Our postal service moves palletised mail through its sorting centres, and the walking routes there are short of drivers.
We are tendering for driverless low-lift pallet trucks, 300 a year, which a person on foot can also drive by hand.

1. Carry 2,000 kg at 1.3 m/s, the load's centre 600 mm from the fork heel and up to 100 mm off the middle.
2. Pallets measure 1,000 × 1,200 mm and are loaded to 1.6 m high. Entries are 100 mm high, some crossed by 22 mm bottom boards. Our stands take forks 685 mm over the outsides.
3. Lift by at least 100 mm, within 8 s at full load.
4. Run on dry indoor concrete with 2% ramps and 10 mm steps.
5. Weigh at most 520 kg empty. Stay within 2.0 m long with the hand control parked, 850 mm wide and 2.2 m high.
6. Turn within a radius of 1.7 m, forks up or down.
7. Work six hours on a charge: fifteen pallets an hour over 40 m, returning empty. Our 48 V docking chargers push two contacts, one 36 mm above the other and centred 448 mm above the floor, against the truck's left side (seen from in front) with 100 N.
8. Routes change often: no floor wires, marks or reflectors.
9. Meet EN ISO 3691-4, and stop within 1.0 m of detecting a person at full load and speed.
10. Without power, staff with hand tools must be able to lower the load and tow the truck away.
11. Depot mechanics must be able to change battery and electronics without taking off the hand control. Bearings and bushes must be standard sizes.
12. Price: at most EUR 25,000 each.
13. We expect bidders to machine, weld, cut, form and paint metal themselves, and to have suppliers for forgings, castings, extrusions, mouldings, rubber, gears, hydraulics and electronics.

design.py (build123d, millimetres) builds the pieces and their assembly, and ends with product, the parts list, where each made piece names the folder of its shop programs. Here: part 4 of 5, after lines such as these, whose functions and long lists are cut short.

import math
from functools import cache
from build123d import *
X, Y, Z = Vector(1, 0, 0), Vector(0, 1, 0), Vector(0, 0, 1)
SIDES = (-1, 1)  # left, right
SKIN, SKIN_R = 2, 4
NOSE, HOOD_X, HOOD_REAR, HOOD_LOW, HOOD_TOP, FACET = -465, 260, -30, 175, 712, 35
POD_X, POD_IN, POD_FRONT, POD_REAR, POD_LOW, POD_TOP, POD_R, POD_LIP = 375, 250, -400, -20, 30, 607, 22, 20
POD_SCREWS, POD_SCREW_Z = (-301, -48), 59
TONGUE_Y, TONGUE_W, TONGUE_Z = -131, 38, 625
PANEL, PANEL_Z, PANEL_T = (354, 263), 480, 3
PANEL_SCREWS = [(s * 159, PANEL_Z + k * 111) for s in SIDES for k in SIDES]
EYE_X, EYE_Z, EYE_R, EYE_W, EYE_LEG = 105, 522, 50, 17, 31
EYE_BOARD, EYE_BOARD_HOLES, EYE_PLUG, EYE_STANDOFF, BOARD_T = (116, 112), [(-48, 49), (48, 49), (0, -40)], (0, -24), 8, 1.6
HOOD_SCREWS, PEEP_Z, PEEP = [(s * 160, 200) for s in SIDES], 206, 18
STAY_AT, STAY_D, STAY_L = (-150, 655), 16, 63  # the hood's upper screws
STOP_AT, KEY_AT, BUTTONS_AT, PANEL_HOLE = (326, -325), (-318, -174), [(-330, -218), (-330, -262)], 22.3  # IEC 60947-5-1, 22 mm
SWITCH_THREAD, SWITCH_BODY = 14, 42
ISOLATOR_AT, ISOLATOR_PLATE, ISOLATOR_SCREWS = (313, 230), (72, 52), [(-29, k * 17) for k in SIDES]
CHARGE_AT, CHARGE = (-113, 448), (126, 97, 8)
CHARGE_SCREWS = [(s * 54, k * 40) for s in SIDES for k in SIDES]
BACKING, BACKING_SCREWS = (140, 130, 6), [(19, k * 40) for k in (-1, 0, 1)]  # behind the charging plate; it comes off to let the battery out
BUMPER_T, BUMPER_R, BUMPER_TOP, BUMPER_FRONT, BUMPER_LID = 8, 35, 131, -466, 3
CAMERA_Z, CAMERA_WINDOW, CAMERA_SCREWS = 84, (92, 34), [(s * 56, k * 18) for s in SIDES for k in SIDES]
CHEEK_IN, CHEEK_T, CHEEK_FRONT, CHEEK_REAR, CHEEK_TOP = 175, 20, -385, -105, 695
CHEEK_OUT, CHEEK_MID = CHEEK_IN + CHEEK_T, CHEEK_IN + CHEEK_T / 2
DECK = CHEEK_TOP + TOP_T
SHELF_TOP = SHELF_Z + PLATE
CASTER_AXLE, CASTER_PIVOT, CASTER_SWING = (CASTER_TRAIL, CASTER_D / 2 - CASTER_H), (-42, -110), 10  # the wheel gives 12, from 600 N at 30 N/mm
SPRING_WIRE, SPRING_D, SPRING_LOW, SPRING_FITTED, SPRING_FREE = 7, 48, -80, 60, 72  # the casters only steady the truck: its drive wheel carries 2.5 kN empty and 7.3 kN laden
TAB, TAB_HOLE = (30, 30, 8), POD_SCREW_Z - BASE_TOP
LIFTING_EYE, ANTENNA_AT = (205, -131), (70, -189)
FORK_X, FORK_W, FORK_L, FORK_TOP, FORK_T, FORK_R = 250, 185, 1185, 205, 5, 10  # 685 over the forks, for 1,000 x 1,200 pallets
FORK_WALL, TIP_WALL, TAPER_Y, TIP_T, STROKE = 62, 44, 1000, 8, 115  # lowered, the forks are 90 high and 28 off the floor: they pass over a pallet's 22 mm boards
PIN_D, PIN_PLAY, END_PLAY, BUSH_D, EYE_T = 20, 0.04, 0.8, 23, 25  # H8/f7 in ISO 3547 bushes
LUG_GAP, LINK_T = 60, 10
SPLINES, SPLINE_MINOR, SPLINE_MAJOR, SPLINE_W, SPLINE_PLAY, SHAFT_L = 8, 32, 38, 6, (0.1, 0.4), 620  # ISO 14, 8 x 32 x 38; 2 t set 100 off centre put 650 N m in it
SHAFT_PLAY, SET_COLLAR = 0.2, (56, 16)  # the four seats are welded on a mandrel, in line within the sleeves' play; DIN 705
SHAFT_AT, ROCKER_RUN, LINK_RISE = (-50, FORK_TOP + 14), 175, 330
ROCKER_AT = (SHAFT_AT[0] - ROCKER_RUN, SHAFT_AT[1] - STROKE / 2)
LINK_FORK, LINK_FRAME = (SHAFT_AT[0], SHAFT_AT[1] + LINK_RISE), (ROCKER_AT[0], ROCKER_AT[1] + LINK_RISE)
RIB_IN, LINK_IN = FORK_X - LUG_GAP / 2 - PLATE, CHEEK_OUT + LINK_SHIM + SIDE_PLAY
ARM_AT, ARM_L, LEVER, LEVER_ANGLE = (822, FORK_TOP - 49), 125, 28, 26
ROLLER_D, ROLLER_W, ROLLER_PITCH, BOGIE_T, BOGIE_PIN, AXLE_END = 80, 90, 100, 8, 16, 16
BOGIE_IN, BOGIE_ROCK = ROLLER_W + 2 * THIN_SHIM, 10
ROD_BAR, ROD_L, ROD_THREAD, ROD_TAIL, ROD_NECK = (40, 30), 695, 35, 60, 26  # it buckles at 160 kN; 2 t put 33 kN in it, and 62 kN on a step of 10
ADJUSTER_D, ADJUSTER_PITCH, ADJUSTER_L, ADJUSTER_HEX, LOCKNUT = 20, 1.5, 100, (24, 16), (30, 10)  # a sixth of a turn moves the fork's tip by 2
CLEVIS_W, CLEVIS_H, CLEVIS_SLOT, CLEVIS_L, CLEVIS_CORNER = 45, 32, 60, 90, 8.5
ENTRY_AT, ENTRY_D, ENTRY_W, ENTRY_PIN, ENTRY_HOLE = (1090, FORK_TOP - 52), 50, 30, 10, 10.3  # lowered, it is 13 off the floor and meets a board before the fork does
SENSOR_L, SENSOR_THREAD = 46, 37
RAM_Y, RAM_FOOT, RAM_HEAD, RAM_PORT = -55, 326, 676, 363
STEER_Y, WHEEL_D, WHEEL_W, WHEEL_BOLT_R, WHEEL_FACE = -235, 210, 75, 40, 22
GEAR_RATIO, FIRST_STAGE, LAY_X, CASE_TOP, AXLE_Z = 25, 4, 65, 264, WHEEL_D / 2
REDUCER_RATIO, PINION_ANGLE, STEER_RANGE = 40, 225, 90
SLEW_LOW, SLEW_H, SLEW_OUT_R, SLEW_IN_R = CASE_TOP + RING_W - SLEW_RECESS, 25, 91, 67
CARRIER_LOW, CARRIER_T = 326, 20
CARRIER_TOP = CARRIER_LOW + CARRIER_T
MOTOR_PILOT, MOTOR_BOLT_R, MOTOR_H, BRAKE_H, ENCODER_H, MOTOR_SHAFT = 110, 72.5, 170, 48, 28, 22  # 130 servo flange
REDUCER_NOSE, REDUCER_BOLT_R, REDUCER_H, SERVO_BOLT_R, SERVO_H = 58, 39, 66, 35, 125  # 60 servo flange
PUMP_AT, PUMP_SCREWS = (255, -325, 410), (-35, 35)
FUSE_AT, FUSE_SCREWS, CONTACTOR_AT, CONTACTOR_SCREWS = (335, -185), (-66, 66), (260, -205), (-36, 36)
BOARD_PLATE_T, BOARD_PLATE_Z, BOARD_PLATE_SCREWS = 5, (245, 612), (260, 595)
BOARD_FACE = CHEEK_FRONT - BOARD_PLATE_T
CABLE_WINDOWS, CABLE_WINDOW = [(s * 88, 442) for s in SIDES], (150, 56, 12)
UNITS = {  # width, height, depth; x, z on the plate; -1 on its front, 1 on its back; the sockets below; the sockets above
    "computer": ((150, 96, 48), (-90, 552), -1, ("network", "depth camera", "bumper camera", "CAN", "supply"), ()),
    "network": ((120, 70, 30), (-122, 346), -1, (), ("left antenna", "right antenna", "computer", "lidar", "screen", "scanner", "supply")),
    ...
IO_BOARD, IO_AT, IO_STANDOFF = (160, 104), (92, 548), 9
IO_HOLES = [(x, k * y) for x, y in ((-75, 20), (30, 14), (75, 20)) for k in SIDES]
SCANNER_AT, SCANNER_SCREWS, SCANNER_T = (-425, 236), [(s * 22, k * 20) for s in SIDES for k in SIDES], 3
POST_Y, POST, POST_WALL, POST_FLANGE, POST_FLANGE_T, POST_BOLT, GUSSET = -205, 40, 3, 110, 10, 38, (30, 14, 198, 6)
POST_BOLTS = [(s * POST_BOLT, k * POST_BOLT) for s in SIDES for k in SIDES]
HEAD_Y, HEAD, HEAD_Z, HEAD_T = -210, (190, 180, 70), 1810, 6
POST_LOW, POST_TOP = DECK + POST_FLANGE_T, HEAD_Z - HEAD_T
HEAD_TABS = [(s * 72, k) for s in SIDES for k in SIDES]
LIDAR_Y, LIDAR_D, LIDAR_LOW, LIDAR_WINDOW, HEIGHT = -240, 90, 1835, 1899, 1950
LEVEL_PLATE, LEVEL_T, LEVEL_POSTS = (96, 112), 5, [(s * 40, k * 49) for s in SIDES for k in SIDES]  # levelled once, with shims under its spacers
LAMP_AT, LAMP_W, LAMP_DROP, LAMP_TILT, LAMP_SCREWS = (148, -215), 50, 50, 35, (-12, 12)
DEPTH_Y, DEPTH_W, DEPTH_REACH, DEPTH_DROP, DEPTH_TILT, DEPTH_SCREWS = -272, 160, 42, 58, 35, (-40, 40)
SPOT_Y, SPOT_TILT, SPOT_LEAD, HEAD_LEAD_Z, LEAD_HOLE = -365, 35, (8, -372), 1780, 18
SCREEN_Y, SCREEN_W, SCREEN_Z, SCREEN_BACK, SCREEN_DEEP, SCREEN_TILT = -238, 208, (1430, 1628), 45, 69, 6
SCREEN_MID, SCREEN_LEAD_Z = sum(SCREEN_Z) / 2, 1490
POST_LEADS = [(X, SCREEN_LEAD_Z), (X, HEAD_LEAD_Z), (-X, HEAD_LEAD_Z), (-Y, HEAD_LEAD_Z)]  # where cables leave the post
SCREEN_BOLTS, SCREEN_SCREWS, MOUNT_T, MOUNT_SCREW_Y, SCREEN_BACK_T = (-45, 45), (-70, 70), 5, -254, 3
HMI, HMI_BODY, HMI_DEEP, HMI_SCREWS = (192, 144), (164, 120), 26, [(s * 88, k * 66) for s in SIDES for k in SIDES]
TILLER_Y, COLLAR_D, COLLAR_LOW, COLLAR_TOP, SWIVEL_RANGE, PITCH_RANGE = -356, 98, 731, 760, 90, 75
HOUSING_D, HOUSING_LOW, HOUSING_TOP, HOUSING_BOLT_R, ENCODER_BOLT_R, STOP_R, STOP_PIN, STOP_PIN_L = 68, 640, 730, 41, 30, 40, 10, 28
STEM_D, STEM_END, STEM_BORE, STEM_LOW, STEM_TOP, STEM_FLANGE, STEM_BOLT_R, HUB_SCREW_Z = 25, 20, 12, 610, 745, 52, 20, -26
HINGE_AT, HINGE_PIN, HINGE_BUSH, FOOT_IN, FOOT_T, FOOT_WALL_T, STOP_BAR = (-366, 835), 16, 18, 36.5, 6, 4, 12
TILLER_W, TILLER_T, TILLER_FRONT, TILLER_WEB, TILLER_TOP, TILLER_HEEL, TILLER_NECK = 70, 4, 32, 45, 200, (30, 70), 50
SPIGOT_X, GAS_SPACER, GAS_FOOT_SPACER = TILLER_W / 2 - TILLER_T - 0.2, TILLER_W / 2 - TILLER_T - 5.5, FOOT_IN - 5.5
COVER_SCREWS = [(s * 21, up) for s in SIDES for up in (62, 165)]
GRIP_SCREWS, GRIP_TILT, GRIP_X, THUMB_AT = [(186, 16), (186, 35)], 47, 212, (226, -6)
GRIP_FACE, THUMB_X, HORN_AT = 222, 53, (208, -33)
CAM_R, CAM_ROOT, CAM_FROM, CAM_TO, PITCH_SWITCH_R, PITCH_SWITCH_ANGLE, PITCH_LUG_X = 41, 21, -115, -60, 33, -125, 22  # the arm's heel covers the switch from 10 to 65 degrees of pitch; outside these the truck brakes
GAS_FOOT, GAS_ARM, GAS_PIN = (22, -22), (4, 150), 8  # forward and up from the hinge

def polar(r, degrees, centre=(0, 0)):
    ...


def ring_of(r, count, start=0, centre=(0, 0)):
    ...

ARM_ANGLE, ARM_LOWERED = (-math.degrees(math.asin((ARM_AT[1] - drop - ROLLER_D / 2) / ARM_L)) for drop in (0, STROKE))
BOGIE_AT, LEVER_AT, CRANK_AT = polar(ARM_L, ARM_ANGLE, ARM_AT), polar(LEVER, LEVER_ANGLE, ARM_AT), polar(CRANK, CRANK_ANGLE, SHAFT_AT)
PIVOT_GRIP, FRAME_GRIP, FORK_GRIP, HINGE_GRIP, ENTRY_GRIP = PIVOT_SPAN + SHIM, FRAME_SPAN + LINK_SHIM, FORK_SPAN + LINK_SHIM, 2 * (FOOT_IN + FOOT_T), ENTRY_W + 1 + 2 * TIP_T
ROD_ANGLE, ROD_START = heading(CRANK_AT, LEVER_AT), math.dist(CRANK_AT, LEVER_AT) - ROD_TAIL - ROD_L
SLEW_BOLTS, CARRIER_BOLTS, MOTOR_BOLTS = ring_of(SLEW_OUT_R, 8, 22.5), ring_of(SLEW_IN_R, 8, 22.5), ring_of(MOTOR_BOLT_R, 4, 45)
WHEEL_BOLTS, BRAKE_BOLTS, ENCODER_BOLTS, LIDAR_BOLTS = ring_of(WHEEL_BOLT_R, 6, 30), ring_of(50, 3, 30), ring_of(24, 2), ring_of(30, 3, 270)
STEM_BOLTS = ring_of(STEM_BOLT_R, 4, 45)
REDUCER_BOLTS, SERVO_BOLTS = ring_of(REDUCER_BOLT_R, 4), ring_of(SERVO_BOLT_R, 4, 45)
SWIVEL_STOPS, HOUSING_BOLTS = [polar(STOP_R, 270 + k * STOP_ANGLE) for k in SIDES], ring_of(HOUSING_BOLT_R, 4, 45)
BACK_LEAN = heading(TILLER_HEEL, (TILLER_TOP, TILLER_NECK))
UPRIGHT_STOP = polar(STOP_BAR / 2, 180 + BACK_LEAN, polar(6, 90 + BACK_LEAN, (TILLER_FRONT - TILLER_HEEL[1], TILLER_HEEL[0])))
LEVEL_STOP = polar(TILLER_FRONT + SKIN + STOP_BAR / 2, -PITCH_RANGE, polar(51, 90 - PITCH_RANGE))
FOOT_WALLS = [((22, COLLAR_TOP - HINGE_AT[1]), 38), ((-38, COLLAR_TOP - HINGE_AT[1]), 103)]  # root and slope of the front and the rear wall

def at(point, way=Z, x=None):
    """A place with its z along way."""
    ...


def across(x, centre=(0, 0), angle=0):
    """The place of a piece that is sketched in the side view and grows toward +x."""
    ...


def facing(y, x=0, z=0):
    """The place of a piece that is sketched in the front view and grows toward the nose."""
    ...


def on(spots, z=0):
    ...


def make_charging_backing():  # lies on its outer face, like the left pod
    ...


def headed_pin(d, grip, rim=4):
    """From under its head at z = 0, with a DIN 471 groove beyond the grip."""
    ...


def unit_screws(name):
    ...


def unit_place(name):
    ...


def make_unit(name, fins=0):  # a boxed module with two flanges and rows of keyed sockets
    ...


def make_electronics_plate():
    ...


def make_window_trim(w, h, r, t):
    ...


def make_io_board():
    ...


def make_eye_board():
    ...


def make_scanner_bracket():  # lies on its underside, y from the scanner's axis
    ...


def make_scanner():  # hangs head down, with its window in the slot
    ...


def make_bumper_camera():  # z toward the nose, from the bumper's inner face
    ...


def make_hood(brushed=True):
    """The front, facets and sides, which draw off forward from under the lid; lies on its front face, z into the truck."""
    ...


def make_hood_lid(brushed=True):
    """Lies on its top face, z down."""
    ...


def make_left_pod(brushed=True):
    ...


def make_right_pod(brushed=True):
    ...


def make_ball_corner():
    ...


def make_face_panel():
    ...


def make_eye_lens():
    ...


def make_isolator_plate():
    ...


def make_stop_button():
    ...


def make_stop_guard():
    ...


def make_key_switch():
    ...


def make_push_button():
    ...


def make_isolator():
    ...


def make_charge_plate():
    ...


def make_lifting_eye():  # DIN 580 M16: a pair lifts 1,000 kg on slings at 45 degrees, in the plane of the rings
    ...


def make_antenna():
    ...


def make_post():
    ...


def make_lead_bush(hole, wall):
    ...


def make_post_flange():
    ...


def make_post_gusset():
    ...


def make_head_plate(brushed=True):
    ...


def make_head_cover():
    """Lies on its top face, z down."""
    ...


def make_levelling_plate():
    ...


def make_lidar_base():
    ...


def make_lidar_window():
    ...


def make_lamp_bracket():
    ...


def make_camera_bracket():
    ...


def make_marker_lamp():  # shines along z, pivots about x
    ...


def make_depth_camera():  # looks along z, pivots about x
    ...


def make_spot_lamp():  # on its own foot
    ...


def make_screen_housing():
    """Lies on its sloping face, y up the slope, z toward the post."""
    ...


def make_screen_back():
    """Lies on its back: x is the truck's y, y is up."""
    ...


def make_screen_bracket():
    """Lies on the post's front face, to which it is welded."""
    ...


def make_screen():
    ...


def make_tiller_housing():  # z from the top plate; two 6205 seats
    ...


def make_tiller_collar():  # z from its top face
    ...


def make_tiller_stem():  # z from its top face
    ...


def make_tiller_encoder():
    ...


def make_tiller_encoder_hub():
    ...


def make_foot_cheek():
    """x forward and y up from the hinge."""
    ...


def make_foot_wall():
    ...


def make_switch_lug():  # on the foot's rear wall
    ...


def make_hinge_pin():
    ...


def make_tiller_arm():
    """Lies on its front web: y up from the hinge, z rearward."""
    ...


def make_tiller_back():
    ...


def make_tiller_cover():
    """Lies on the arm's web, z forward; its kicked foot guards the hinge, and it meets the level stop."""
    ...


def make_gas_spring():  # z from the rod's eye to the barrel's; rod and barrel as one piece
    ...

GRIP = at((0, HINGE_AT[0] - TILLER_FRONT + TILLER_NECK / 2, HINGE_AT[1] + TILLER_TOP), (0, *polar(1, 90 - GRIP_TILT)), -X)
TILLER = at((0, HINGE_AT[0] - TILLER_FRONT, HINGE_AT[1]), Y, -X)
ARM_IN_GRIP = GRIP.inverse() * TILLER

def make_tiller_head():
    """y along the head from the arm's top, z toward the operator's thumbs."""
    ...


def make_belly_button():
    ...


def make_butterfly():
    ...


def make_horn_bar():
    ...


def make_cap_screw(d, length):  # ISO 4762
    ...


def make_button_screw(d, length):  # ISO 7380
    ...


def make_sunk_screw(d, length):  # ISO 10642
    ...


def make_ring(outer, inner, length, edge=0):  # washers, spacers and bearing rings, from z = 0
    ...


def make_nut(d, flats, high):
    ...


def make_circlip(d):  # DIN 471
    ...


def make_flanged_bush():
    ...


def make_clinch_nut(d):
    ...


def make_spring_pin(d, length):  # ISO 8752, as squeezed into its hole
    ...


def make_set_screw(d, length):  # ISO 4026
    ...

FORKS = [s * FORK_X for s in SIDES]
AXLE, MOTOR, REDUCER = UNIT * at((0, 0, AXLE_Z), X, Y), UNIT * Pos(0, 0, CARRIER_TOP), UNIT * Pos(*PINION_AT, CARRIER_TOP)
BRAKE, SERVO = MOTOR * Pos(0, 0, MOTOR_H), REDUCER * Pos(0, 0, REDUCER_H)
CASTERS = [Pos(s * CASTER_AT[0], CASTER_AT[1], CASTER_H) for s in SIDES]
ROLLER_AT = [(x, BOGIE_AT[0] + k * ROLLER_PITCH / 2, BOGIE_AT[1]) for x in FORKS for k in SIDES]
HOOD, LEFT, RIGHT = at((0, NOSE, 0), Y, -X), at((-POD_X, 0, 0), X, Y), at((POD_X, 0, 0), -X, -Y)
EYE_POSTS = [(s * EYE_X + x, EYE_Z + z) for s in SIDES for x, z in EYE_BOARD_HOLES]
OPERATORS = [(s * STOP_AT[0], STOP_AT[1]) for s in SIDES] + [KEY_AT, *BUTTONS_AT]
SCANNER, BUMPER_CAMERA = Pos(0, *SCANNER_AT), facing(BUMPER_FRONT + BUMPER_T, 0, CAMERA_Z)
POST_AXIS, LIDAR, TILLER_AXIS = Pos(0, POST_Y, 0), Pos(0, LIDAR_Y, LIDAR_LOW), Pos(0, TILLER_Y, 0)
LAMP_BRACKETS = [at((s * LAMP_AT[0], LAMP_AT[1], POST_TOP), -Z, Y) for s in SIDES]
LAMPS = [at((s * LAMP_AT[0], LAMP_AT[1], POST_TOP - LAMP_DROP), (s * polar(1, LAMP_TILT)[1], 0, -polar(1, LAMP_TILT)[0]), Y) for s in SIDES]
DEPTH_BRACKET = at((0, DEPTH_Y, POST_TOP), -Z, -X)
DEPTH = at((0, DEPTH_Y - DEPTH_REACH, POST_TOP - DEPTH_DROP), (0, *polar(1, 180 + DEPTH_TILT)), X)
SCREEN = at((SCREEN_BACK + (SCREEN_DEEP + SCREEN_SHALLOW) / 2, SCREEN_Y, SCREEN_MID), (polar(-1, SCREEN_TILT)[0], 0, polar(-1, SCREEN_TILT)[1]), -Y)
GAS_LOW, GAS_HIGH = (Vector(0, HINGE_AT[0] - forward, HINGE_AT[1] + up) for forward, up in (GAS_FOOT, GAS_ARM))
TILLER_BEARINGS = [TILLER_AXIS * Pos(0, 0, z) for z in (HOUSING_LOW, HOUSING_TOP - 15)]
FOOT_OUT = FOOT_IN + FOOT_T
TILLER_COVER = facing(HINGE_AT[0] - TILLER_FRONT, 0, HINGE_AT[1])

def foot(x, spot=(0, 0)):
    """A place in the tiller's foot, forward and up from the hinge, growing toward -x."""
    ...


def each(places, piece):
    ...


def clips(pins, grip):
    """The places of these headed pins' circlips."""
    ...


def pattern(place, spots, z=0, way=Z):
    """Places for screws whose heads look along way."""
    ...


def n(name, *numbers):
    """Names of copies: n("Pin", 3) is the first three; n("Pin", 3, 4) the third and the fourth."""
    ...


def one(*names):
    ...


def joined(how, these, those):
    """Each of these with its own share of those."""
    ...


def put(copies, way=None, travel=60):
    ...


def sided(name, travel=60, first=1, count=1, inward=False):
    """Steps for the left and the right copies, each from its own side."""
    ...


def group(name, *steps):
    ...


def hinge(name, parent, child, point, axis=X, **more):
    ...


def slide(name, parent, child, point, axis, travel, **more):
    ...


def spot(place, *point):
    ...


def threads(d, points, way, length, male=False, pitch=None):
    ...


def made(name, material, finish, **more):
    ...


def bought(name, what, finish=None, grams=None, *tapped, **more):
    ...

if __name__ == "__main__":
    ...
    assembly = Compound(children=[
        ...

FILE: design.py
        *each(pattern(Pos(*FUSE_AT), [(0, y) for y in FUSE_SCREWS], SHELF_TOP + 4) + pattern(Pos(*CONTACTOR_AT), [(x, 0) for x in CONTACTOR_SCREWS], SHELF_TOP + 4), make_cap_screw(5, 12)),  # Shelf screw
        facing(CHEEK_FRONT) * make_electronics_plate(),  # Electronics plate-1
        *each([facing(CHEEK_FRONT, *p) for p in CABLE_WINDOWS], make_window_trim(*CABLE_WINDOW, BOARD_PLATE_T)),  # Cable grommet
        *each([facing(BOARD_FACE - t, s * CHEEK_MID, z) for t, z in zip((SCANNER_T, 0), BOARD_PLATE_SCREWS) for s in SIDES], make_cap_screw(6, 16)),  # Electronics plate screw
        unit_place("computer") * make_unit("computer", 14),  # Computer-1
        unit_place("network") * make_unit("network"),  # Network switch-1
        unit_place("safety") * make_unit("safety"),  # Safety relay-1
        unit_place("converter") * make_unit("converter", 6),  # Converter-1
        unit_place("traction") * make_unit("traction", 12),  # Traction drive-1
        unit_place("steering") * make_unit("steering"),  # Steering drive-1
        unit_place("alarm") * make_unit("alarm"),  # Voice alarm-1
        *each([p for name in UNITS for p in pattern(unit_place(name), unit_screws(name), 4)], make_cap_screw(4, 8)),  # Module screw
        *each(pattern(facing(CHEEK_FRONT, *IO_AT), IO_HOLES), make_ring(4.2, 3, BOARD_PLATE_T + IO_STANDOFF)),  # Controller standoff
        facing(BOARD_FACE - IO_STANDOFF, *IO_AT) * make_io_board(),  # Controller board-1
        *each(pattern(facing(BOARD_FACE - IO_STANDOFF, *IO_AT), IO_HOLES, BOARD_T) + [at((x, NOSE + EYE_STANDOFF + BOARD_T, z), Y) for x, z in EYE_POSTS], make_button_screw(3, 6)),  # Board screw
        SCANNER * make_scanner_bracket(),  # Scanner bracket-1
        SCANNER * make_scanner(),  # Obstacle scanner-1
        *each(pattern(SCANNER, SCANNER_SCREWS, SCANNER_T), make_cap_screw(3, 8)),  # Scanner screw
        BUMPER_CAMERA * make_bumper_camera(),  # Bumper camera-1
        *each(pattern(BUMPER_CAMERA, CAMERA_SCREWS, BUMPER_T), make_button_screw(4, 14)),  # Bumper screw

        HOOD * make_hood(),  # Hood-1
        at((0, 0, HOOD_TOP), -Z, -X) * make_hood_lid(),  # Hood lid-1
        *each(pattern(facing(NOSE), HOOD_SCREWS) + [at((s * HOOD_X, *STAY_AT), X * s) for s in SIDES], make_button_screw(5, 8)),  # Hood screw
        *each([at((x, NOSE + SKIN + SCANNER_T, z), Y) for x, z in HOOD_SCREWS], make_clinch_nut(5)),  # Hood nut
        facing(NOSE, 0, PANEL_Z) * make_face_panel(),  # Face panel-1
        *each([facing(NOSE, s * EYE_X, EYE_Z) for s in SIDES], make_eye_lens()),  # Eye lens
        *each(pattern(facing(NOSE), PANEL_SCREWS, PANEL_T), make_button_screw(4, 8)),  # Panel screw
        *each(pattern(HOOD, PANEL_SCREWS, SKIN), make_clinch_nut(4)),  # Panel nut
        *each([at((x, NOSE, z), Y) for x, z in EYE_POSTS], make_ring(4.2, 3, EYE_STANDOFF)),  # Eye standoff
        *each([facing(NOSE + EYE_STANDOFF + BOARD_T, s * EYE_X, EYE_Z) for s in SIDES], make_eye_board()),  # Eye board
        LEFT * make_left_pod(),  # Left pod-1
        RIGHT * make_right_pod(),  # Right pod-1
        *each([Pos(s * (POD_X - POD_R), POD_FRONT + POD_R, POD_TOP - POD_R) * Rot(0, 0, a) for s, a in zip(SIDES, (180, 270))], make_ball_corner()),  # Ball corner
        *each([at((s * POD_X, y, POD_SCREW_Z), X * s) for s in SIDES for y in POD_SCREWS], make_button_screw(5, 10)),  # Pod screw
        *each([at((s * (CHEEK_OUT + SKIN), TONGUE_Y, TONGUE_Z), X * s) for s in SIDES], make_cap_screw(6, 12)),  # Pod top screw
        *each([Pos(*p, POD_TOP) for p in OPERATORS[:2]], make_stop_guard()),  # Stop guard
        *each([Pos(*p, POD_TOP + 2) for p in OPERATORS[:2]], make_stop_button()),  # Stop button
        Pos(*KEY_AT, POD_TOP) * make_key_switch(),  # Key switch-1
        *each([Pos(*p, POD_TOP) for p in BUTTONS_AT], make_push_button()),  # Push button
        facing(POD_FRONT, *ISOLATOR_AT) * make_isolator_plate(),  # Isolator plate-1
        facing(POD_FRONT - SKIN, *ISOLATOR_AT) * make_isolator(),  # Isolator switch-1
        *each(pattern(facing(POD_FRONT, *ISOLATOR_AT), ISOLATOR_SCREWS, SKIN), make_button_screw(4, 8)),  # Isolator plate screw
        *each(pattern(facing(POD_FRONT, *ISOLATOR_AT), ISOLATOR_SCREWS, -SKIN, -Z), make_nut(4, 7, 3.2)),  # Isolator plate nut
        *each([at((*p, POD_TOP - SKIN), -Z) for p in OPERATORS] + [at((ISOLATOR_AT[0], POD_FRONT + SKIN, ISOLATOR_AT[1]), Y, X)], make_nut(22, 27, 5)),  # Switch nut
        LEFT * Pos(*CHARGE_AT) * make_charge_plate(),  # Charging plate-1
        *each(pattern(LEFT * Pos(*CHARGE_AT), CHARGE_SCREWS, 0.15 - CHARGE[2], -Z), make_sunk_screw(5, 16)),  # Charging plate screw
        LEFT * Pos(*CHARGE_AT, SKIN) * make_charging_backing(),  # Charging backing-1
        *each(pattern(LEFT * Pos(*CHARGE_AT), BACKING_SCREWS, SKIN + 0.18, -Z), make_sunk_screw(6, 16)),  # Backing screw
        *each([Pos(s * LIFTING_EYE[0], LIFTING_EYE[1], HOOD_TOP) for s in SIDES], make_lifting_eye()),  # Lifting eye
        *each([Pos(s * ANTENNA_AT[0], ANTENNA_AT[1], HOOD_TOP) for s in SIDES], make_antenna()),  # Antenna

        POST_AXIS * Pos(0, 0, DECK) * make_post_flange(),  # Post flange-1
        POST_AXIS * Pos(0, 0, POST_LOW) * make_post(),  # Post-1
        *each([POST_AXIS * Rot(0, 0, 90 * k) * facing(GUSSET[3] / 2, POST / 2, POST_LOW) for k in range(4)], make_post_gusset()),  # Post gusset
        *each(pattern(POST_AXIS, POST_BOLTS, POST_LOW), make_cap_screw(10, 25)),  # Post screw
        *each([POST_AXIS * at(way * POST / 2 + Z * z, way) for way, z in POST_LEADS] + [at((SCREEN_BACK, POST_Y, SCREEN_LEAD_Z), -X)], make_lead_bush(LEAD_HOLE, POST_WALL)),  # Lead bush
        Pos(0, 0, POST_TOP) * make_head_plate(),  # Head plate-1
        at((0, HEAD_Y, HEAD_Z + HEAD[2]), -Z, -X) * make_head_cover(),  # Head cover-1
        *each([at((x, HEAD_Y + k * HEAD[1] / 2, HEAD_Z + TAB_HOLE), Y * k) for k in SIDES for x, side in HEAD_TABS if side == k], make_button_screw(5, 10)),  # Head cover screw
        *each(pattern(Pos(0, LIDAR_Y), LEVEL_POSTS, HEAD_Z), make_ring(10, 5.3, LIDAR_LOW - LEVEL_T - HEAD_Z)),  # Levelling spacer
        LIDAR * Pos(0, 0, -LEVEL_T) * make_levelling_plate(),  # Levelling plate-1
        *each(pattern(LIDAR, LEVEL_POSTS), make_cap_screw(5, 30)),  # Levelling screw
        LIDAR * make_lidar_base(),  # Lidar base-1
        Pos(0, LIDAR_Y, LIDAR_WINDOW) * make_lidar_window(),  # Lidar window-1
        *each(pattern(LIDAR, LIDAR_BOLTS, -LEVEL_T, -Z), make_cap_screw(4, 10)),  # Lidar screw
        *each(LAMP_BRACKETS, make_lamp_bracket()),  # Lamp bracket
        *each(LAMPS, make_marker_lamp()),  # Marker lamp
        DEPTH_BRACKET * make_camera_bracket(),  # Camera bracket-1
        DEPTH * make_depth_camera(),  # Depth camera-1
        *each([p for b, xs in zip((*LAMP_BRACKETS, DEPTH_BRACKET), (LAMP_SCREWS, LAMP_SCREWS, DEPTH_SCREWS)) for p in pattern(b, [(x, 0) for x in xs], SKIN)], make_button_screw(5, 8)),  # Bracket screw
        *each([lamp * at((s * (LAMP_W / 2 + SKIN), 0, 0), X * s) for s in SIDES for lamp in LAMPS] + [DEPTH * at((s * (DEPTH_W / 2 + SKIN), 0, 0), X * s) for s in SIDES], make_button_screw(5, 10)),  # Tilt screw
        Pos(0, SPOT_Y, HEAD_Z) * make_spot_lamp(),  # Spot lamp-1
        at((0, SPOT_Y, POST_TOP), -Z) * make_cap_screw(6, 12),  # Spot lamp screw-1
        facing(POST_Y - POST / 2, 0, SCREEN_MID) * make_screen_bracket(),  # Screen bracket-1
        across(SCREEN_BACK, (SCREEN_Y, SCREEN_MID)) * make_screen_back(),  # Screen back-1
        *each([at((SCREEN_BACK + SCREEN_BACK_T, MOUNT_SCREW_Y, SCREEN_MID + z), X) for z in SCREEN_BOLTS], make_button_screw(5, 8)),  # Screen back screw
        SCREEN * make_screen_housing(),  # Screen housing-1
        SCREEN * make_screen(),  # Screen-1
        *each(pattern(SCREEN, HMI_SCREWS, SKIN), make_button_screw(4, 6)),  # Screen screw
        *each([at((SCREEN_BACK + 14, SCREEN_Y + y, z), Z * k) for z, k in zip(SCREEN_Z, SIDES) for y in SCREEN_SCREWS], make_button_screw(3, 5)),  # Screen housing screw

        TILLER_AXIS * Pos(0, 0, DECK) * make_tiller_housing(),  # Tiller housing-1
        *each(pattern(TILLER_AXIS, HOUSING_BOLTS, HOUSING_TOP - 0.18), make_sunk_screw(6, 30)),  # Tiller housing screw
        TILLER_AXIS * Pos(0, 0, HOUSING_TOP) * make_ring(66, 53, 9.4),  # Friction ring-1
        *each(TILLER_BEARINGS, make_ring(33.6, STEM_D, 15)),  # Tiller bearing inner
        *each(TILLER_BEARINGS, make_ring(52, 34.2, 15, 0.3)),  # Tiller bearing outer
        TILLER_AXIS * Pos(0, 0, STEM_TOP) * make_tiller_stem(),  # Tiller stem-1
        TILLER_AXIS * Pos(0, 0, HOUSING_LOW - 1.35) * make_circlip(STEM_D),  # Stem circlip-1
        TILLER_AXIS * Pos(0, 0, HOUSING_LOW) * make_tiller_encoder(),  # Tiller encoder-1
        TILLER_AXIS * Pos(0, 0, HOUSING_LOW) * make_tiller_encoder_hub(),  # Tiller encoder hub-1
        TILLER_AXIS * facing(-STEM_END / 2 - 5, 0, HOUSING_LOW + HUB_SCREW_Z) * make_set_screw(4, 5),  # Hub screw-1
        *each(pattern(TILLER_AXIS, ring_of(ENCODER_BOLT_R, 2), HOUSING_LOW - 22, -Z), make_cap_screw(4, 30)),  # Tiller encoder screw
        TILLER_AXIS * Pos(0, 0, COLLAR_TOP) * make_tiller_collar(),  # Tiller collar-1
        *each(pattern(TILLER_AXIS, STEM_BOLTS, COLLAR_TOP), make_cap_screw(6, 25)),  # Collar screw
        *each([TILLER_AXIS * Pos(0, -STOP_R, COLLAR_TOP - STOP_PIN_L), *pattern(TILLER_AXIS, SWIVEL_STOPS, DECK)], make_spring_pin(STOP_PIN, STOP_PIN_L)),  # Swivel stop
        foot(PITCH_LUG_X + FOOT_T) * make_switch_lug(),  # Switch lug-1
        *each([foot(-FOOT_IN), foot(FOOT_OUT)], make_foot_cheek()),  # Foot cheek
        *each([foot(0, root) * Rot(0, 0, slope) * at((0, 0, 0), Y * k, Z * k) for (root, slope), k in zip(FOOT_WALLS, (1, -1))], make_foot_wall()),  # Foot wall
        *each([foot(FOOT_OUT, p) for p in (UPRIGHT_STOP, LEVEL_STOP)], make_spring_pin(STOP_BAR, 2 * FOOT_OUT)),  # Stop bar
        foot(FOOT_OUT, GAS_FOOT) * headed_pin(GAS_PIN, HINGE_GRIP, 3),  # Gas spring foot pin-1
        *each([foot(x, GAS_FOOT) for x in (-5.4, FOOT_IN - 0.1)], make_ring(12, GAS_PIN + 0.2, GAS_FOOT_SPACER)),  # Gas spring foot spacer
        across(-FOOT_OUT, HINGE_AT) * make_hinge_pin(),  # Hinge pin-1
        across(FOOT_OUT + END_PLAY + 0.05, HINGE_AT) * make_circlip(HINGE_PIN),  # Hinge circlip-1
        TILLER * make_tiller_arm(),  # Tiller arm-1
        TILLER * at((0, TILLER_TOP, TILLER_NECK), (0, *polar(1, BACK_LEAN - 90)), -X) * make_tiller_back(),  # Tiller back-1
        *each([at((s * TILLER_W / 2, *HINGE_AT), X * s) for s in SIDES], make_flanged_bush()),  # Hinge bush
        TILLER_COVER * make_tiller_cover(),  # Tiller cover-1
        *each(pattern(TILLER_COVER, COVER_SCREWS, SKIN), make_button_screw(4, 6)),  # Tiller cover screw
        at(GAS_LOW, GAS_HIGH - GAS_LOW, X) * make_gas_spring(),  # Gas spring-1
        foot(TILLER_W / 2, GAS_ARM) * headed_pin(GAS_PIN, TILLER_W, 3),  # Gas spring arm pin-1
        *each(clips([foot(FOOT_OUT, GAS_FOOT)], HINGE_GRIP) + clips([foot(TILLER_W / 2, GAS_ARM)], TILLER_W), make_circlip(GAS_PIN)),  # Gas spring circlip
        *each([foot(x, GAS_ARM) for x in (-5.4, TILLER_W / 2 - TILLER_T - 0.1)], make_ring(12, GAS_PIN + 0.2, GAS_SPACER)),  # Gas spring spacer
        GRIP * make_tiller_head(),  # Tiller head-1
        GRIP * Pos(0, GRIP_FACE, 0) * make_belly_button(),  # Belly button-1
        *each([GRIP * at((s * THUMB_X, *THUMB_AT), X * s, (0, *polar(1, 45 - s * 35))) for s in SIDES], make_butterfly()),  # Butterfly
        GRIP * Pos(0, *HORN_AT) * make_horn_bar(),  # Horn bar-1
        *each([TILLER * at((-s * TILLER_W / 2, *p), -X * s) for s in SIDES for p in GRIP_SCREWS], make_button_screw(6, 12)),  # Tiller head screw
    ])

    S355, S235, DC01, ALLOY, C45, AL = "structural steel S355", "mild steel S235", "steel DC01", "alloy steel 42CrMo4", "steel C45", "aluminium 5052-H32"
    DARK, WHITE, BLACK, STEEL = "#2f3542 paint", "#eceef1 paint", "#1c1e23 plastic", "steel"
    GEARBOX, POWER_UNIT = "helical-bevel wheel gearbox 25:1, 400 N m, oil-filled, with taper roller bearings and lip seals", "hydraulic power unit 48 V 0.8 kW, 0.75 cc/rev, 16 MPa relief, check and flow valves, 24 V lowering valve with manual override"
    TRACTION, SERVO_MOTOR, PLANETARY = "brushless servo motor 48 V 1.5 kW 3000 rpm, 4.8 N m, 14 N m peak", "brushless servo motor 48 V 400 W 3000 rpm, 1.27 N m, with multi-turn safety encoder PL d and two encoder outputs", "planetary reducer 40:1, 60 N m"
    CASTER, HEAD_UNIT, CYLINDER = f"sprung stabiliser caster 100 x 40, polyurethane, 400 kg, 12 travel, 600 N preload, its spring {SPRING_WIRE} x {SPRING_D} x {SPRING_FREE} free", "tiller head 24 V CAN with butterflies, belly button, lift keys, horn, an input for the tiller switch and two safety outputs", f"single-acting hydraulic cylinder 50/35 x {STROKE}, 20 MPa, G1/4, with wiper, breather and bushed eyes"
    SLEWING, BRAKE_UNIT = "four-point slewing ball bearing 100 x 200 x 45, sealed, with centring spigot", "spring-applied brake 24 V 25 W 16 N m, with varistor, latching hand release and a two-channel release monitoring switch"
    LIDAR_UNIT, ANGLE = "navigation lidar 360 degrees 24 V 10 W, Ethernet", "hollow-shaft absolute encoder 20 bore 24 V 1 W"
    switch_thread = threads(22, [(0, 0, 0)], -Z, SWITCH_THREAD, True, 1)
    screws = {  # all but the covers' screws go in with medium threadlocker
        "ISO10642 M8x30": ["Top plate screw"], "ISO10642 M8x35": ["Slewing ring screw"], "ISO4762 M8x16": ["Caster screw"], "ISO4762 M8x60": ["Dog screw"], "ISO4762 M8x55": ["Ring gear screw"],
        "ISO4762 M10x30": ["Wheel bolt"], "ISO4762 M8x30": ["Motor screw"], "ISO4762 M5x55": ["Brake screw"], "ISO4762 M3x10": ["Motor encoder screw"], "ISO4762 M5x20": ["Reducer screw"],
        "ISO4762 M5x16": ["Servo screw"], "ISO4762 M6x16": ["Pinion screw", "Strap screw", "Electronics plate screw"], "ISO4762 M10x35": ["Pump screw"], "ISO4762 M5x12": ["Shelf screw"],
        "ISO4762 M4x8": ["Module screw"], "ISO7380 M3x6": ["Board screw"], "ISO4762 M3x8": ["Scanner screw"], "ISO7380 M4x14": ["Bumper screw"], "ISO7380 M5x8": ["Hood screw", "Screen back screw", "Bracket screw"],
        "ISO7380 M4x8": ["Panel screw", "Isolator plate screw"], "ISO4032 M4": ["Isolator plate nut"], "ISO7380 M5x10": ["Pod screw", "Head cover screw", "Tilt screw"], "ISO4762 M6x12": ["Pod top screw", "Spot lamp screw"],
        "ISO4762 M10x25": ["Post screw"], "ISO4762 M5x30": ["Levelling screw"], "ISO4762 M4x10": ["Lidar screw"], "ISO7380 M3x5": ["Screen housing screw"],
        "ISO7380 M4x6": ["Screen screw", "Tiller cover screw"], "ISO4762 M6x25": ["Collar screw"], "ISO10642 M6x30": ["Tiller housing screw"], "ISO4762 M4x30": ["Tiller encoder screw"], "ISO7380 M6x12": ["Tiller head screw", "Guard screw", "Bumper lid screw"],
        "ISO4762 M12x45": ["Drive plate screw"], "ISO2338 8x30": ["Drive dowel"], "ISO4026 M4x5": ["Hub screw"], "ISO4035 M20x1.5": ["Rod locknut"], "CLINCH M4": ["Panel nut"], "CLINCH M5": ["Hood nut"], "STANDOFF M3x8": ["Eye standoff"], "STANDOFF M3x14": ["Controller standoff"],
        "ISO10642 M5x16": ["Charging plate screw"], "ISO10642 M6x16": ["Backing screw"], "ISO4026 M8x10": ["Shaft collar screw"], "GLAND M12": ["Lead gland"],
        "BEARING 6204": ["Roller bearing inner", "Roller bearing outer"], "BEARING 6205": ["Tiller bearing inner", "Tiller bearing outer"],
    }
    pieces = [
        *(made(name, S355, DARK) for name in ("Base plate", "Cheek", "Front wall", "Cross beam", "Ram foot lug", "Drive bracket", "Caster shelf", "Bulkhead", "Rocker lug", "Battery shelf", "Power shelf", "Charging post", "Top plate", "Backrest", "Fork", "Fork stiffener",
                                              "Tip plate", "Entry lug", "Rib", "Shaft lug", "Heel bar", "Heel block", "Yoke plate", "Ram head lug", "Rocker", "Upper link", "Rod eye", "Bogie plate", "Drive plate", "Foot cheek", "Tiller collar", "Tiller arm", "Tiller cover")),
        *(made(name, S235, DARK) for name in ("Bumper", "Bumper lid", "Cover tab", "Battery strap", "Scanner bracket", "Post", "Post flange", "Post gusset", "Head plate", "Screen bracket", "Screen back", "Foot wall", "Switch lug", "Tiller back", "Drive guard", "Hood stay", "Charging backing")),
        *(made(name, DC01, WHITE) for name in ("Hood", "Hood lid", "Left pod", "Right pod", "Isolator plate")),
        *(made(name, DC01, DARK) for name in ("Head cover", "Screen housing", "Lamp bracket", "Camera bracket")),
        *(made(name, ALLOY, STEEL) for name in ("Pivot pin", "Clevis pin", "Frame link pin", "Fork link pin", "Arm pin", "Lever pin", "Bogie pin", "Hinge pin", "Shaft sleeve", "Roller axle", "Ring gear", "Pinion", "Tiller stem")),
        *(made(name, AL, "aluminium") for name in ("Electronics plate", "Levelling plate")),
        *(made(name, "FR4", "green") for name in ("Controller board", "Eye board")),
        made("Push rod", S355, DARK, threads=threads(ADJUSTER_D, [(0, 0, 0)], X, ROD_THREAD, pitch=ADJUSTER_PITCH)),
        made("Clevis", C45, "zinc steel", threads=threads(ADJUSTER_D, [(CLEVIS_L, 0, 0)], -X, CLEVIS_L - CLEVIS_SLOT, pitch=ADJUSTER_PITCH)),
        made("Roller arm", ALLOY, DARK),  # the casting grade G42CrMo4+QT2 to EN 10293: it leaves the foundry quenched and tempered
        made("Steering dog", S235, "zinc steel"),
        made("Entry roller", "acetal (POM)", "white plastic"), made("Tiller housing", C45, DARK),
        made("Face panel", "acrylic", "#1b1a26 plastic"), made("Eye lens", "acrylic", "#f4f2f0 plastic"),  # white opal: the LEDs behind it give the colour
        *(bought(name, what) for what, names in screws.items() for name in names),
        *(bought(name, f"PTFE-lined wrapped bush ISO 3547 {size}", "bronze", material="phosphor bronze") for name, size in (("Shaft bush", "45x50x12"), ("Arm bush", "20x23x20"), ("Rocker bush", "20x23x25"), ("Link bush", "20x23x10"), ("Rod bush", "20x23x25"), ("Bogie bush", "16x18x8"))),
        bought("Hinge bush", "flanged polymer bush 16x18x5, 80 MPa", BLACK, material="acetal (POM)"),
        *(bought(name, f"spring pin ISO 8752 {size}", "blackened steel", material="spring steel") for name, size in (
            ("Roll pin", "6x32"), ("Steering stop", "13x40"), ("Swivel stop", "10x28"), ("Stop bar", "12x85"))),
        bought("Rod adjuster", "turnbuckle stud M20x1.5 x 100, right and left-hand, with a middle hexagon for an open spanner, 10.9", "zinc steel", 255, *(threads(ADJUSTER_D, [Z * s * ADJUSTER_L / 2], -Z * s, (ADJUSTER_L - ADJUSTER_HEX[1]) / 2, True, ADJUSTER_PITCH) for s in SIDES), material=ALLOY),
        bought("Left-hand locknut", "thin nut DIN 439 M20x1.5 left-hand", "zinc steel", 36, threads(ADJUSTER_D, [(0, 0, 0)], Z, LOCKNUT[1], pitch=ADJUSTER_PITCH), material=C45),
        *(bought(name, f"clevis pin with circlip groove {size}", "zinc steel", material=C45) for name, size in (("Entry pin", "10x52"), ("Gas spring foot pin", "8x90"), ("Gas spring arm pin", "8x75"))),
        *(bought(name, f"pack of shim washers DIN 988 {size}", STEEL, material=C45) for name, size in (("Pivot shim", "20x28x3"), ("Arm shim", "20x28x3"), ("Link shim", "20x28x1"), ("Sleeve shim", "45x55x2"), ("Rod shim", "20x28x1"), ("Bogie shim", "16x22x1.5"))),
        bought("Cross shaft", f"splined shaft ISO 14 8x32x38, cold drawn, {SHAFT_L} long with chamfered ends", STEEL, material=ALLOY),
        bought("Shaft collar", "set collar DIN 705 A 38x56x16", "zinc steel", None, threads(8, [(0, SET_COLLAR[0] / 2, SET_COLLAR[1] / 2)], -Y, (SET_COLLAR[0] - SPLINE_MAJOR) / 2), material=C45),
        bought("Friction ring", "felt ring 53x66x12, self-adhesive", "felt", material="felt"),  # squeezed to 9: about 1.5 N m against 0.2 from cornering
        *(bought(name, f"circlip DIN 471 {d}", "blackened steel", material="spring steel", flexible=True) for name, d in (("Circlip", PIN_D), ("Stem circlip", STEM_D), ("Hinge circlip", HINGE_PIN), ("Bogie circlip", BOGIE_PIN), ("Entry circlip", ENTRY_PIN), ("Gas spring circlip", GAS_PIN))),
        bought("Roller shim", "support washer DIN 988 20x28x2", STEEL, material=C45), bought("Pinion washer", "washer DIN 7349 6.6x22x3", "zinc steel", material=C45),
        bought("Levelling spacer", "spacer sleeve 10x5.3x20", "aluminium", material="aluminium 6061-T6"),
        *(bought(name, f"spacer sleeve 12x8.2x{long:g}", BLACK, material="PA6") for name, long in (("Gas spring spacer", GAS_SPACER), ("Gas spring foot spacer", GAS_FOOT_SPACER))),
        bought("Ball corner", "weld-in ball corner R22 x 2", WHITE, material=DC01),
        bought("Lifting eye", "eye bolt DIN 580 M16", "zinc steel", 280, threads(16, [(0, 0, 0)], -Z, 27, True), material=C45),
        bought("Load roller", "load roller 80 x 90, polyurethane on steel, 47 bores, 660 kg", "#8d7f76 plastic", 1190),
        bought("Caster plate", CASTER, "zinc steel", 520), bought("Caster fork", CASTER, "zinc steel", 750), bought("Caster arm", CASTER, "zinc steel", 450), bought("Caster wheel", CASTER, "#8d7f76 plastic", 1100),
        bought("Suspension spring", CASTER, "blackened steel", 250, material="spring steel"),
        bought("Drive wheel", "drive wheel 210 x 75, polyurethane on iron, 1200 kg", "#d9a021 plastic", 8500),
        bought("Gearbox case", GEARBOX, "#24262b paint", 13500, threads(8, on(SLEW_BOLTS, CASE_TOP), -Z, 15)), bought("Gearbox input", GEARBOX, STEEL, 450), bought("Gearbox layshaft", GEARBOX, STEEL, 1800),
        bought("Gearbox output", GEARBOX, STEEL, 3500, threads(10, on(WHEEL_BOLTS, WHEEL_FACE), Z, 20)),
        bought("Slewing ring inner", SLEWING, STEEL, 2700, threads(8, on(CARRIER_BOLTS, CARRIER_LOW - SLEW_LOW), -Z, 20)), bought("Slewing ring outer", SLEWING, STEEL, 2100),
        bought("Traction stator", TRACTION, "#24262b paint", 7200, threads(5, on(BRAKE_BOLTS, MOTOR_H), -Z, 12)), bought("Traction rotor", TRACTION, STEEL, 3000),
        bought("Brake", BRAKE_UNIT, "zinc steel", 2400, threads(3, on(ENCODER_BOLTS, BRAKE_H), -Z, 10)), bought("Brake disc", BRAKE_UNIT, "#5a4a3a plastic", 200),
        bought("Motor encoder", "magnetic safety encoder PL d, 17 bit, 5 V 0.5 W, with a second, sine and cosine output", BLACK, 90),
        bought("Steering reducer case", PLANETARY, "aluminium", 1500, threads(5, on(SERVO_BOLTS, REDUCER_H), -Z, 12)), bought("Steering reducer input", PLANETARY, STEEL, 150),
        bought("Steering reducer output", PLANETARY, STEEL, 450, threads(6, [(0, 0, CASE_TOP - 0.5 - CARRIER_TOP)], Z, 17)),
        bought("Steering stator", SERVO_MOTOR, "#24262b paint", 1100), bought("Steering rotor", SERVO_MOTOR, STEEL, 400),
        bought("Lift cylinder barrel", CYLINDER, "#24262b paint", 2200), bought("Lift cylinder rod", CYLINDER, "chrome", 1700),
        bought("Pump manifold", POWER_UNIT, "aluminium", 3000, threads(10, [(CHEEK_OUT - PUMP_AT[0], y, 0) for y in PUMP_SCREWS], X, 20)), bought("Oil tank", POWER_UNIT, "#e4dfcf plastic", 1300),
        bought("Pump motor", POWER_UNIT, "#24262b paint", 4600), bought("Lowering valve", POWER_UNIT, BLACK, 300),
        bought("Battery", "LiFePO4 battery pack 48 V 40 Ah, 150 A peak, with 160 A fuse, protection board (BMS), thermistors and charge relay", "#39404d paint", 25000),
        bought("Main fuse", "fuse block 80 V: main fuse 125 A, auxiliary fuse 15 A, negative bar", BLACK, 450), bought("Main contactor", "DC contactor 80 V 200 A, coil 24 V 4 W, with mirror contact", BLACK, 450),

        bought("Computer", "fanless navigation computer 12 V 35 W", "#24262b paint", 1100), bought("Network switch", "Ethernet switch with Wi-Fi radio 24 V 6 W, 30 W of power over Ethernet", "#3c5a8c paint", 350),
        bought("Safety relay", "configurable two-channel safety relay PL d 24 V 6 W, with monitored reset, mode inputs, safe speed, direction and position monitoring of two encoders, field set outputs and five 2 A outputs", "#e8c020 plastic", 650),
        bought("Converter", "DC-DC converter 48 V to 24 V 8 A and 12 V 5 A, with a 48 V output fused 3 A", "aluminium", 450),
        bought("Traction drive", "servo drive 48 V 50 A, 120 A peak, CAN, safe torque off, key input for logic supply and precharge, brake request output, link output fused 30 A", "#24262b paint", 800), bought("Steering drive", "servo drive 48 V 12 A, 36 A peak, CAN, safe torque off", "#24262b paint", 400),
        bought("Voice alarm", "voice alarm 24 V 5 W", BLACK, 80), bought("Cable grommet", "edge grommet 150 x 56", "black rubber", 20, material="rubber EPDM"), bought("Lead bush", "cable grommet 14 x 18", "black rubber", 1, material="rubber EPDM"),
        bought("Cheek grommet", "edge grommet 170 x 60", "black rubber", 25, material="rubber EPDM"), bought("Hose grommet", "split grommet 14 x 30", "black rubber", 15, material="rubber EPDM"),
        bought("Wall grommet", "cable grommet 14 x 18 for a 12 wall", "black rubber", 2, material="rubber EPDM"),
        bought("Obstacle scanner", "safety laser scanner PL d, 270 degrees, 2 m protective range, 24 V 4 W, Ethernet, two safety outputs, field set inputs", BLACK, 250, threads(3, on(SCANNER_SCREWS), -Z, 8)),
        bought("Bumper camera", "3D obstacle camera 12 V 4 W, USB", "#4a4d55 plastic", 180, threads(4, on(CAMERA_SCREWS), -Z, 8)),
        bought("Contact edge", "safety contact edge 8 x 14, self-adhesive, 8k2", "#777a80 rubber", 110, material="rubber EPDM"),
        bought("Photocell", "photoelectric sensor M18 24 V 0.5 W", "chrome", 45, threads(18, [(0, 0, 0)], Z, SENSOR_THREAD, True, 1)), bought("Photocell nut", "lock nut M18x1", "chrome", 6, threads(18, [(0, 0, 0)], Z, 4, pitch=1)),
        bought("Inductive switch", "inductive proximity sensor M12, 4 mm range, 24 V 0.2 W", "chrome", 25, threads(12, [(0, 0, 0)], Z, SENSOR_THREAD, True, 1)), bought("Inductive switch nut", "lock nut M12x1", "chrome", 4, threads(12, [(0, 0, 0)], Z, 4, pitch=1)),
        bought("Stop button", "emergency stop switch 22 mm, two NC contacts 24 V 3 A", "#b0261c plastic", 60, switch_thread), bought("Stop guard", "emergency stop guard 22 mm", "#f2c230 plastic", 20),
        bought("Key switch", "key switch 22 mm, off, automatic and manual, 24 V 3 A", BLACK, 60, switch_thread), bought("Push button", "push button switch 22 mm 24 V 3 A", "#8a8d92 plastic", 35, switch_thread),
        bought("Isolator switch", "lockable isolator switch 22 mm 60 V 20 A", "chrome", 70, switch_thread), bought("Switch nut", "panel nut M22x1", "zinc steel", 8, threads(22, [(0, 0, 0)], Z, 5, pitch=1)),
        bought("Charging plate", "charging contact plate 2-pole 60 V 50 A", "#39404d plastic", 300),
        bought("Antenna", "stub antenna 2.4 and 5 GHz, M8", "#b9bcc2 plastic", 15, threads(8, [(0, 0, 0)], -Z, 19, True)),
        bought("Lidar base", LIDAR_UNIT, "#2a2930 plastic", 550, threads(4, on(LIDAR_BOLTS), Z, 10)), bought("Lidar window", LIDAR_UNIT, "#a82840 plastic", 250),
        bought("Marker lamp", "LED line marker lamp 24 V 6 W", BLACK, 200, *(threads(5, [(s * LAMP_W / 2, 0, 0)], -X * s, 10) for s in SIDES)),
        bought("Depth camera", "depth camera 12 V 3 W, USB", BLACK, 310, *(threads(5, [(s * DEPTH_W / 2, 0, 0)], -X * s, 10) for s in SIDES)),
        bought("Spot lamp", "LED warning spot lamp 24 V 8 W", BLACK, 260, threads(6, [(0, 0, 0)], Z, 10)),
        bought("Screen", "7 inch touch screen 24 V 7 W, Ethernet", BLACK, 600, threads(4, on(HMI_SCREWS), -Z, 6)),
        bought("Tiller encoder", ANGLE, BLACK, 120), bought("Tiller encoder hub", ANGLE, STEEL, 50, threads(4, [(0, -STEM_END / 2, HUB_SCREW_Z)], -Y, 5)),
        bought("Gas spring", "gas spring 6/15, 400 N, 60 stroke, with eyes", "#24262b paint", 85),
        bought("Tiller head", HEAD_UNIT, "#23252a plastic", 1500, *(threads(6, [(ARM_IN_GRIP * Pos(s * SPIGOT_X, *p)).position for p in GRIP_SCREWS], -X * s, 14) for s in SIDES)),
        bought("Belly button", HEAD_UNIT, "#b02a48 plastic", 90), bought("Butterfly", HEAD_UNIT, "#f2602c plastic", 35), bought("Horn bar", HEAD_UNIT, "#e0604a plastic", 15),
    ]
    hands = ("left", "right")
    bodies = {  # the headed pins float in their eyes; each is counted with the lugs round it
        "chassis": one("Base plate"),
        "gearbox": one("Gearbox case", "Ring gear", "Slewing ring outer", "Steering dog") + n("Dog screw", 2) + n("Ring gear screw", 6),
        "wheel": one("Drive wheel", "Gearbox output") + n("Wheel bolt", 6),
        "layshaft": one("Gearbox layshaft"),
        "traction rotor": one("Traction rotor", "Gearbox input", "Brake disc"),
        "pinion": one("Pinion", "Steering reducer output", "Pinion washer", "Pinion screw"),
        "steering rotor": one("Steering rotor", "Steering reducer input"),
        "barrel": one("Lift cylinder barrel"),
        "piston": one("Lift cylinder rod"),
        "forks": one("Backrest", "Yoke plate", "Heel bar") + n("Heel block", 2) + n("Fork", 2) + n("Fork stiffener", 4) + n("Tip plate", 2) + n("Entry lug", 4) + n("Entry pin", 2) + n("Entry circlip", 2) + n("Rib", 2) + n("Shaft lug", 2) + n("Ram head lug", 2)
        + n("Shaft bush", 4) + n("Arm bush", 4) + n("Photocell", 3) + n("Photocell nut", 3) + n("Lead gland", 4, 5) + n("Fork link pin", 2) + ["Pivot pin-2", "Circlip-2"] + n("Circlip", 9, 10) + n("Pivot shim", 4, 6) + n("Link shim", 5, 8),
        "rockers": one("Cross shaft") + n("Rocker", 2) + n("Shaft sleeve", 4) + n("Sleeve shim", 4) + n("Shaft collar", 2) + n("Shaft collar screw", 2) + n("Rocker bush", 4),
        "tiller foot": ["Inductive switch-6", "Inductive switch nut-6"] + one("Switch lug", "Tiller stem", "Stem circlip", "Tiller encoder hub", "Hub screw", "Tiller collar", "Swivel stop", "Gas spring foot pin", "Gas spring circlip", "Hinge pin", "Hinge circlip")
        + n("Gas spring foot spacer", 2) + n("Tiller bearing inner", 2) + n("Collar screw", 4) + n("Foot cheek", 2) + n("Foot wall", 2) + n("Stop bar", 2),
        "tiller": one("Tiller arm", "Tiller back", "Tiller cover", "Gas spring", "Gas spring arm pin", "Tiller head", "Belly button", "Horn bar") + n("Hinge bush", 2) + n("Tiller cover screw", 4) + n("Gas spring spacer", 2) + ["Gas spring circlip-2"] + n("Butterfly", 2) + n("Tiller head screw", 4),
    }
    joints = [
        hinge("steering", "chassis", "gearbox", (0, STEER_Y, SLEW_LOW), Z, range=[-STEER_RANGE, STEER_RANGE]),
        hinge("drive wheel", "gearbox", "wheel", (0, STEER_Y, AXLE_Z)),
        hinge("layshaft", "gearbox", "layshaft", (LAY_X, STEER_Y, 200), Z),
        hinge("traction rotor", "chassis", "traction rotor", (0, STEER_Y, CARRIER_TOP), Z),
        hinge("pinion", "chassis", "pinion", REDUCER.position, Z),
        hinge("steering rotor", "chassis", "steering rotor", SERVO.position, Z),
        hinge("cylinder foot", "chassis", "barrel", (0, RAM_Y, RAM_FOOT)),
        slide("lift", "barrel", "piston", (0, RAM_Y, RAM_FOOT + 190), Z, [-STROKE, 0]),
        hinge("cylinder head", "piston", "forks", (0, RAM_Y, RAM_HEAD)),
        hinge("rocker", "forks", "rockers", (0, *SHAFT_AT)),
        hinge("tiller swivel", "chassis", "tiller foot", (0, TILLER_Y, HOUSING_TOP), Z, range=[-SWIVEL_RANGE, SWIVEL_RANGE], holds_by=one("Friction ring", "Tiller collar")),
        hinge("tiller pitch", "tiller foot", "tiller", (0, *HINGE_AT), range=[0, PITCH_RANGE]),
    ]
    loops = [{"between": ["rockers", "chassis"], "at": [FORK_X, *ROCKER_AT], "axis": [1, 0, 0]}]
    wheels, fork_steps = [["drive wheel", "Drive wheel-1"]], []
    rod_way, arm_way = (Vector(0, *polar(1, angle)) for angle in (ROD_ANGLE, ARM_ANGLE))
    for k, (hand, s, x) in enumerate(zip(hands, SIDES, FORKS), 1):
        own = lambda name, count=1: n(name, (k - 1) * count + 1, k * count)
        bodies |= {
            f"{hand} link": own("Upper link") + own("Link bush", 2),
            f"{hand} rod": own("Clevis") + own("Rod locknut") + own("Rod adjuster") + own("Left-hand locknut") + own("Push rod") + own("Rod eye") + own("Rod bush") + own("Clevis pin") + [f"Circlip-{4 + k}"] + own("Rod shim", 4)[:2],
            f"{hand} arm": own("Roller arm") + own("Arm pin", 2) + own("Arm shim", 2) + own("Lever pin") + own("Bogie pin") + own("Bogie circlip") + own("Roll pin", 3) + own("Rod shim", 4)[2:] + own("Bogie shim", 2),
            f"{hand} bogie": own("Bogie plate", 2) + own("Bogie bush", 2) + own("Roller axle", 2) + own("Roller bearing inner", 4) + own("Roller shim", 4),
            f"{hand} entry roller": own("Entry roller"), f"{hand} caster": own("Caster fork") + own("Suspension spring"), f"{hand} caster arm": own("Caster arm"), f"{hand} caster wheel": own("Caster wheel"),
        }
        joints += [
            hinge(f"{hand} link", "forks", f"{hand} link", (s * (LINK_IN + LINK_T / 2), *LINK_FORK)),
            hinge(f"{hand} rod", "rockers", f"{hand} rod", (x, *CRANK_AT)),
            hinge(f"{hand} roller arm", "forks", f"{hand} arm", (x, *ARM_AT)),
            hinge(f"{hand} bogie", f"{hand} arm", f"{hand} bogie", (x, *BOGIE_AT), range=[ARM_ANGLE - ARM_LOWERED - BOGIE_ROCK, BOGIE_ROCK], holds_by="load"),  # it has no stops: the floor keeps it within this range
            hinge(f"{hand} entry roller", "forks", f"{hand} entry roller", (x, *ENTRY_AT)),
            hinge(f"{hand} caster", "chassis", f"{hand} caster", CASTERS[k - 1].position, Z),
            hinge(f"{hand} suspension", f"{hand} caster", f"{hand} caster arm", spot(CASTERS[k - 1], 0, *CASTER_PIVOT), range=[0, CASTER_SWING]),
            hinge(f"{hand} caster wheel", f"{hand} caster arm", f"{hand} caster wheel", spot(CASTERS[k - 1], 0, *CASTER_AXLE)),
        ]
        loops += [{"between": [f"{hand} link", "chassis"], "at": [s * (LINK_IN + LINK_T / 2), *LINK_FRAME], "axis": [1, 0, 0]}, {"between": [f"{hand} rod", f"{hand} arm"], "at": [x, *LEVER_AT], "axis": [1, 0, 0]}]
        wheels.append([f"{hand} caster wheel", f"Caster wheel-{k}"])
        for i, place in enumerate(("near", "far"), 2 * k - 1):
            name, bearings = f"{hand} {place} roller", (2 * i - 1, 2 * i)
            bodies[name] = [f"Load roller-{i}"] + n("Roller bearing outer", *bearings)
            joints.append(hinge(name, f"{hand} bogie", name, ROLLER_AT[i - 1]))
            wheels.append([name, f"Load roller-{i}"])
            fork_steps.append(group(name, put(f"Load roller-{i}"), *(put([f"Roller bearing inner-{b}", f"Roller bearing outer-{b}"], X * side, 20) for b, side in zip(bearings, SIDES)),
                                    put(f"Roller axle-{i}", X, 120), *sided("Roller shim", 15, bearings[0])))
        a, b = 2 * k - 1, 2 * k
        fork_steps += [
            *(group(f"bogie plate {i}", put(f"Bogie plate-{i}"), put(f"Bogie bush-{i}", X, 12)) for i in (a, b)),
            group(f"{hand} bogie", put(f"@bogie plate {a}"), put(f"@{hand} near roller", X, 15), put(f"@{hand} far roller", X, 15), put(f"@bogie plate {b}", X, 15)),
            group(f"{hand} rocker", put(f"Rocker-{k}"), put(own("Rocker bush", 2), X, 30)),
            group(f"{hand} adjuster", put(own("Rod adjuster")), put(own("Rod locknut"), -rod_way, 50), put(own("Left-hand locknut"), rod_way, 50)),
            group(f"{hand} rod", put(own("Push rod")), put(own("Rod eye"), Y, 20), put(own("Rod bush"), X, 30), put(f"@{hand} adjuster", -rod_way, 40), put(own("Clevis"), -rod_way, 40)),
            group(f"{hand} linkage", put(own("Roller arm")), put(f"@{hand} rod", Z, 60), put(own("Rod shim", 4)[2:], Z, 40), put(own("Lever pin"), X, 120), put(f"Roll pin-{3 * k}", arm_way, 40),
                  put(f"@{hand} rocker", Z, 60), put(own("Rod shim", 4)[:2], -Z, 40), put(own("Clevis pin"), X * s), put(f"Circlip-{4 + k}", -X * s, 10)),
            group(f"{hand} fork", put(own("Fork")), put(own("Fork stiffener", 2), -Z), put(own("Tip plate"), Y, 15), put(own("Entry lug", 2), -Z)),
            group(f"{hand} link", put(own("Upper link")), put(own("Link bush", 2), X, 15)),
        ]
    joins = [
        *joined("weld", n("Cheek", 2) + one("Front wall", "Bumper") + n("Cover tab", 4), one("Base plate")), *joined("weld", n("Cheek", 2), one("Front wall")), *joined("weld", n("Cheek", 2) + n("Ram foot lug", 2), one("Cross beam")),
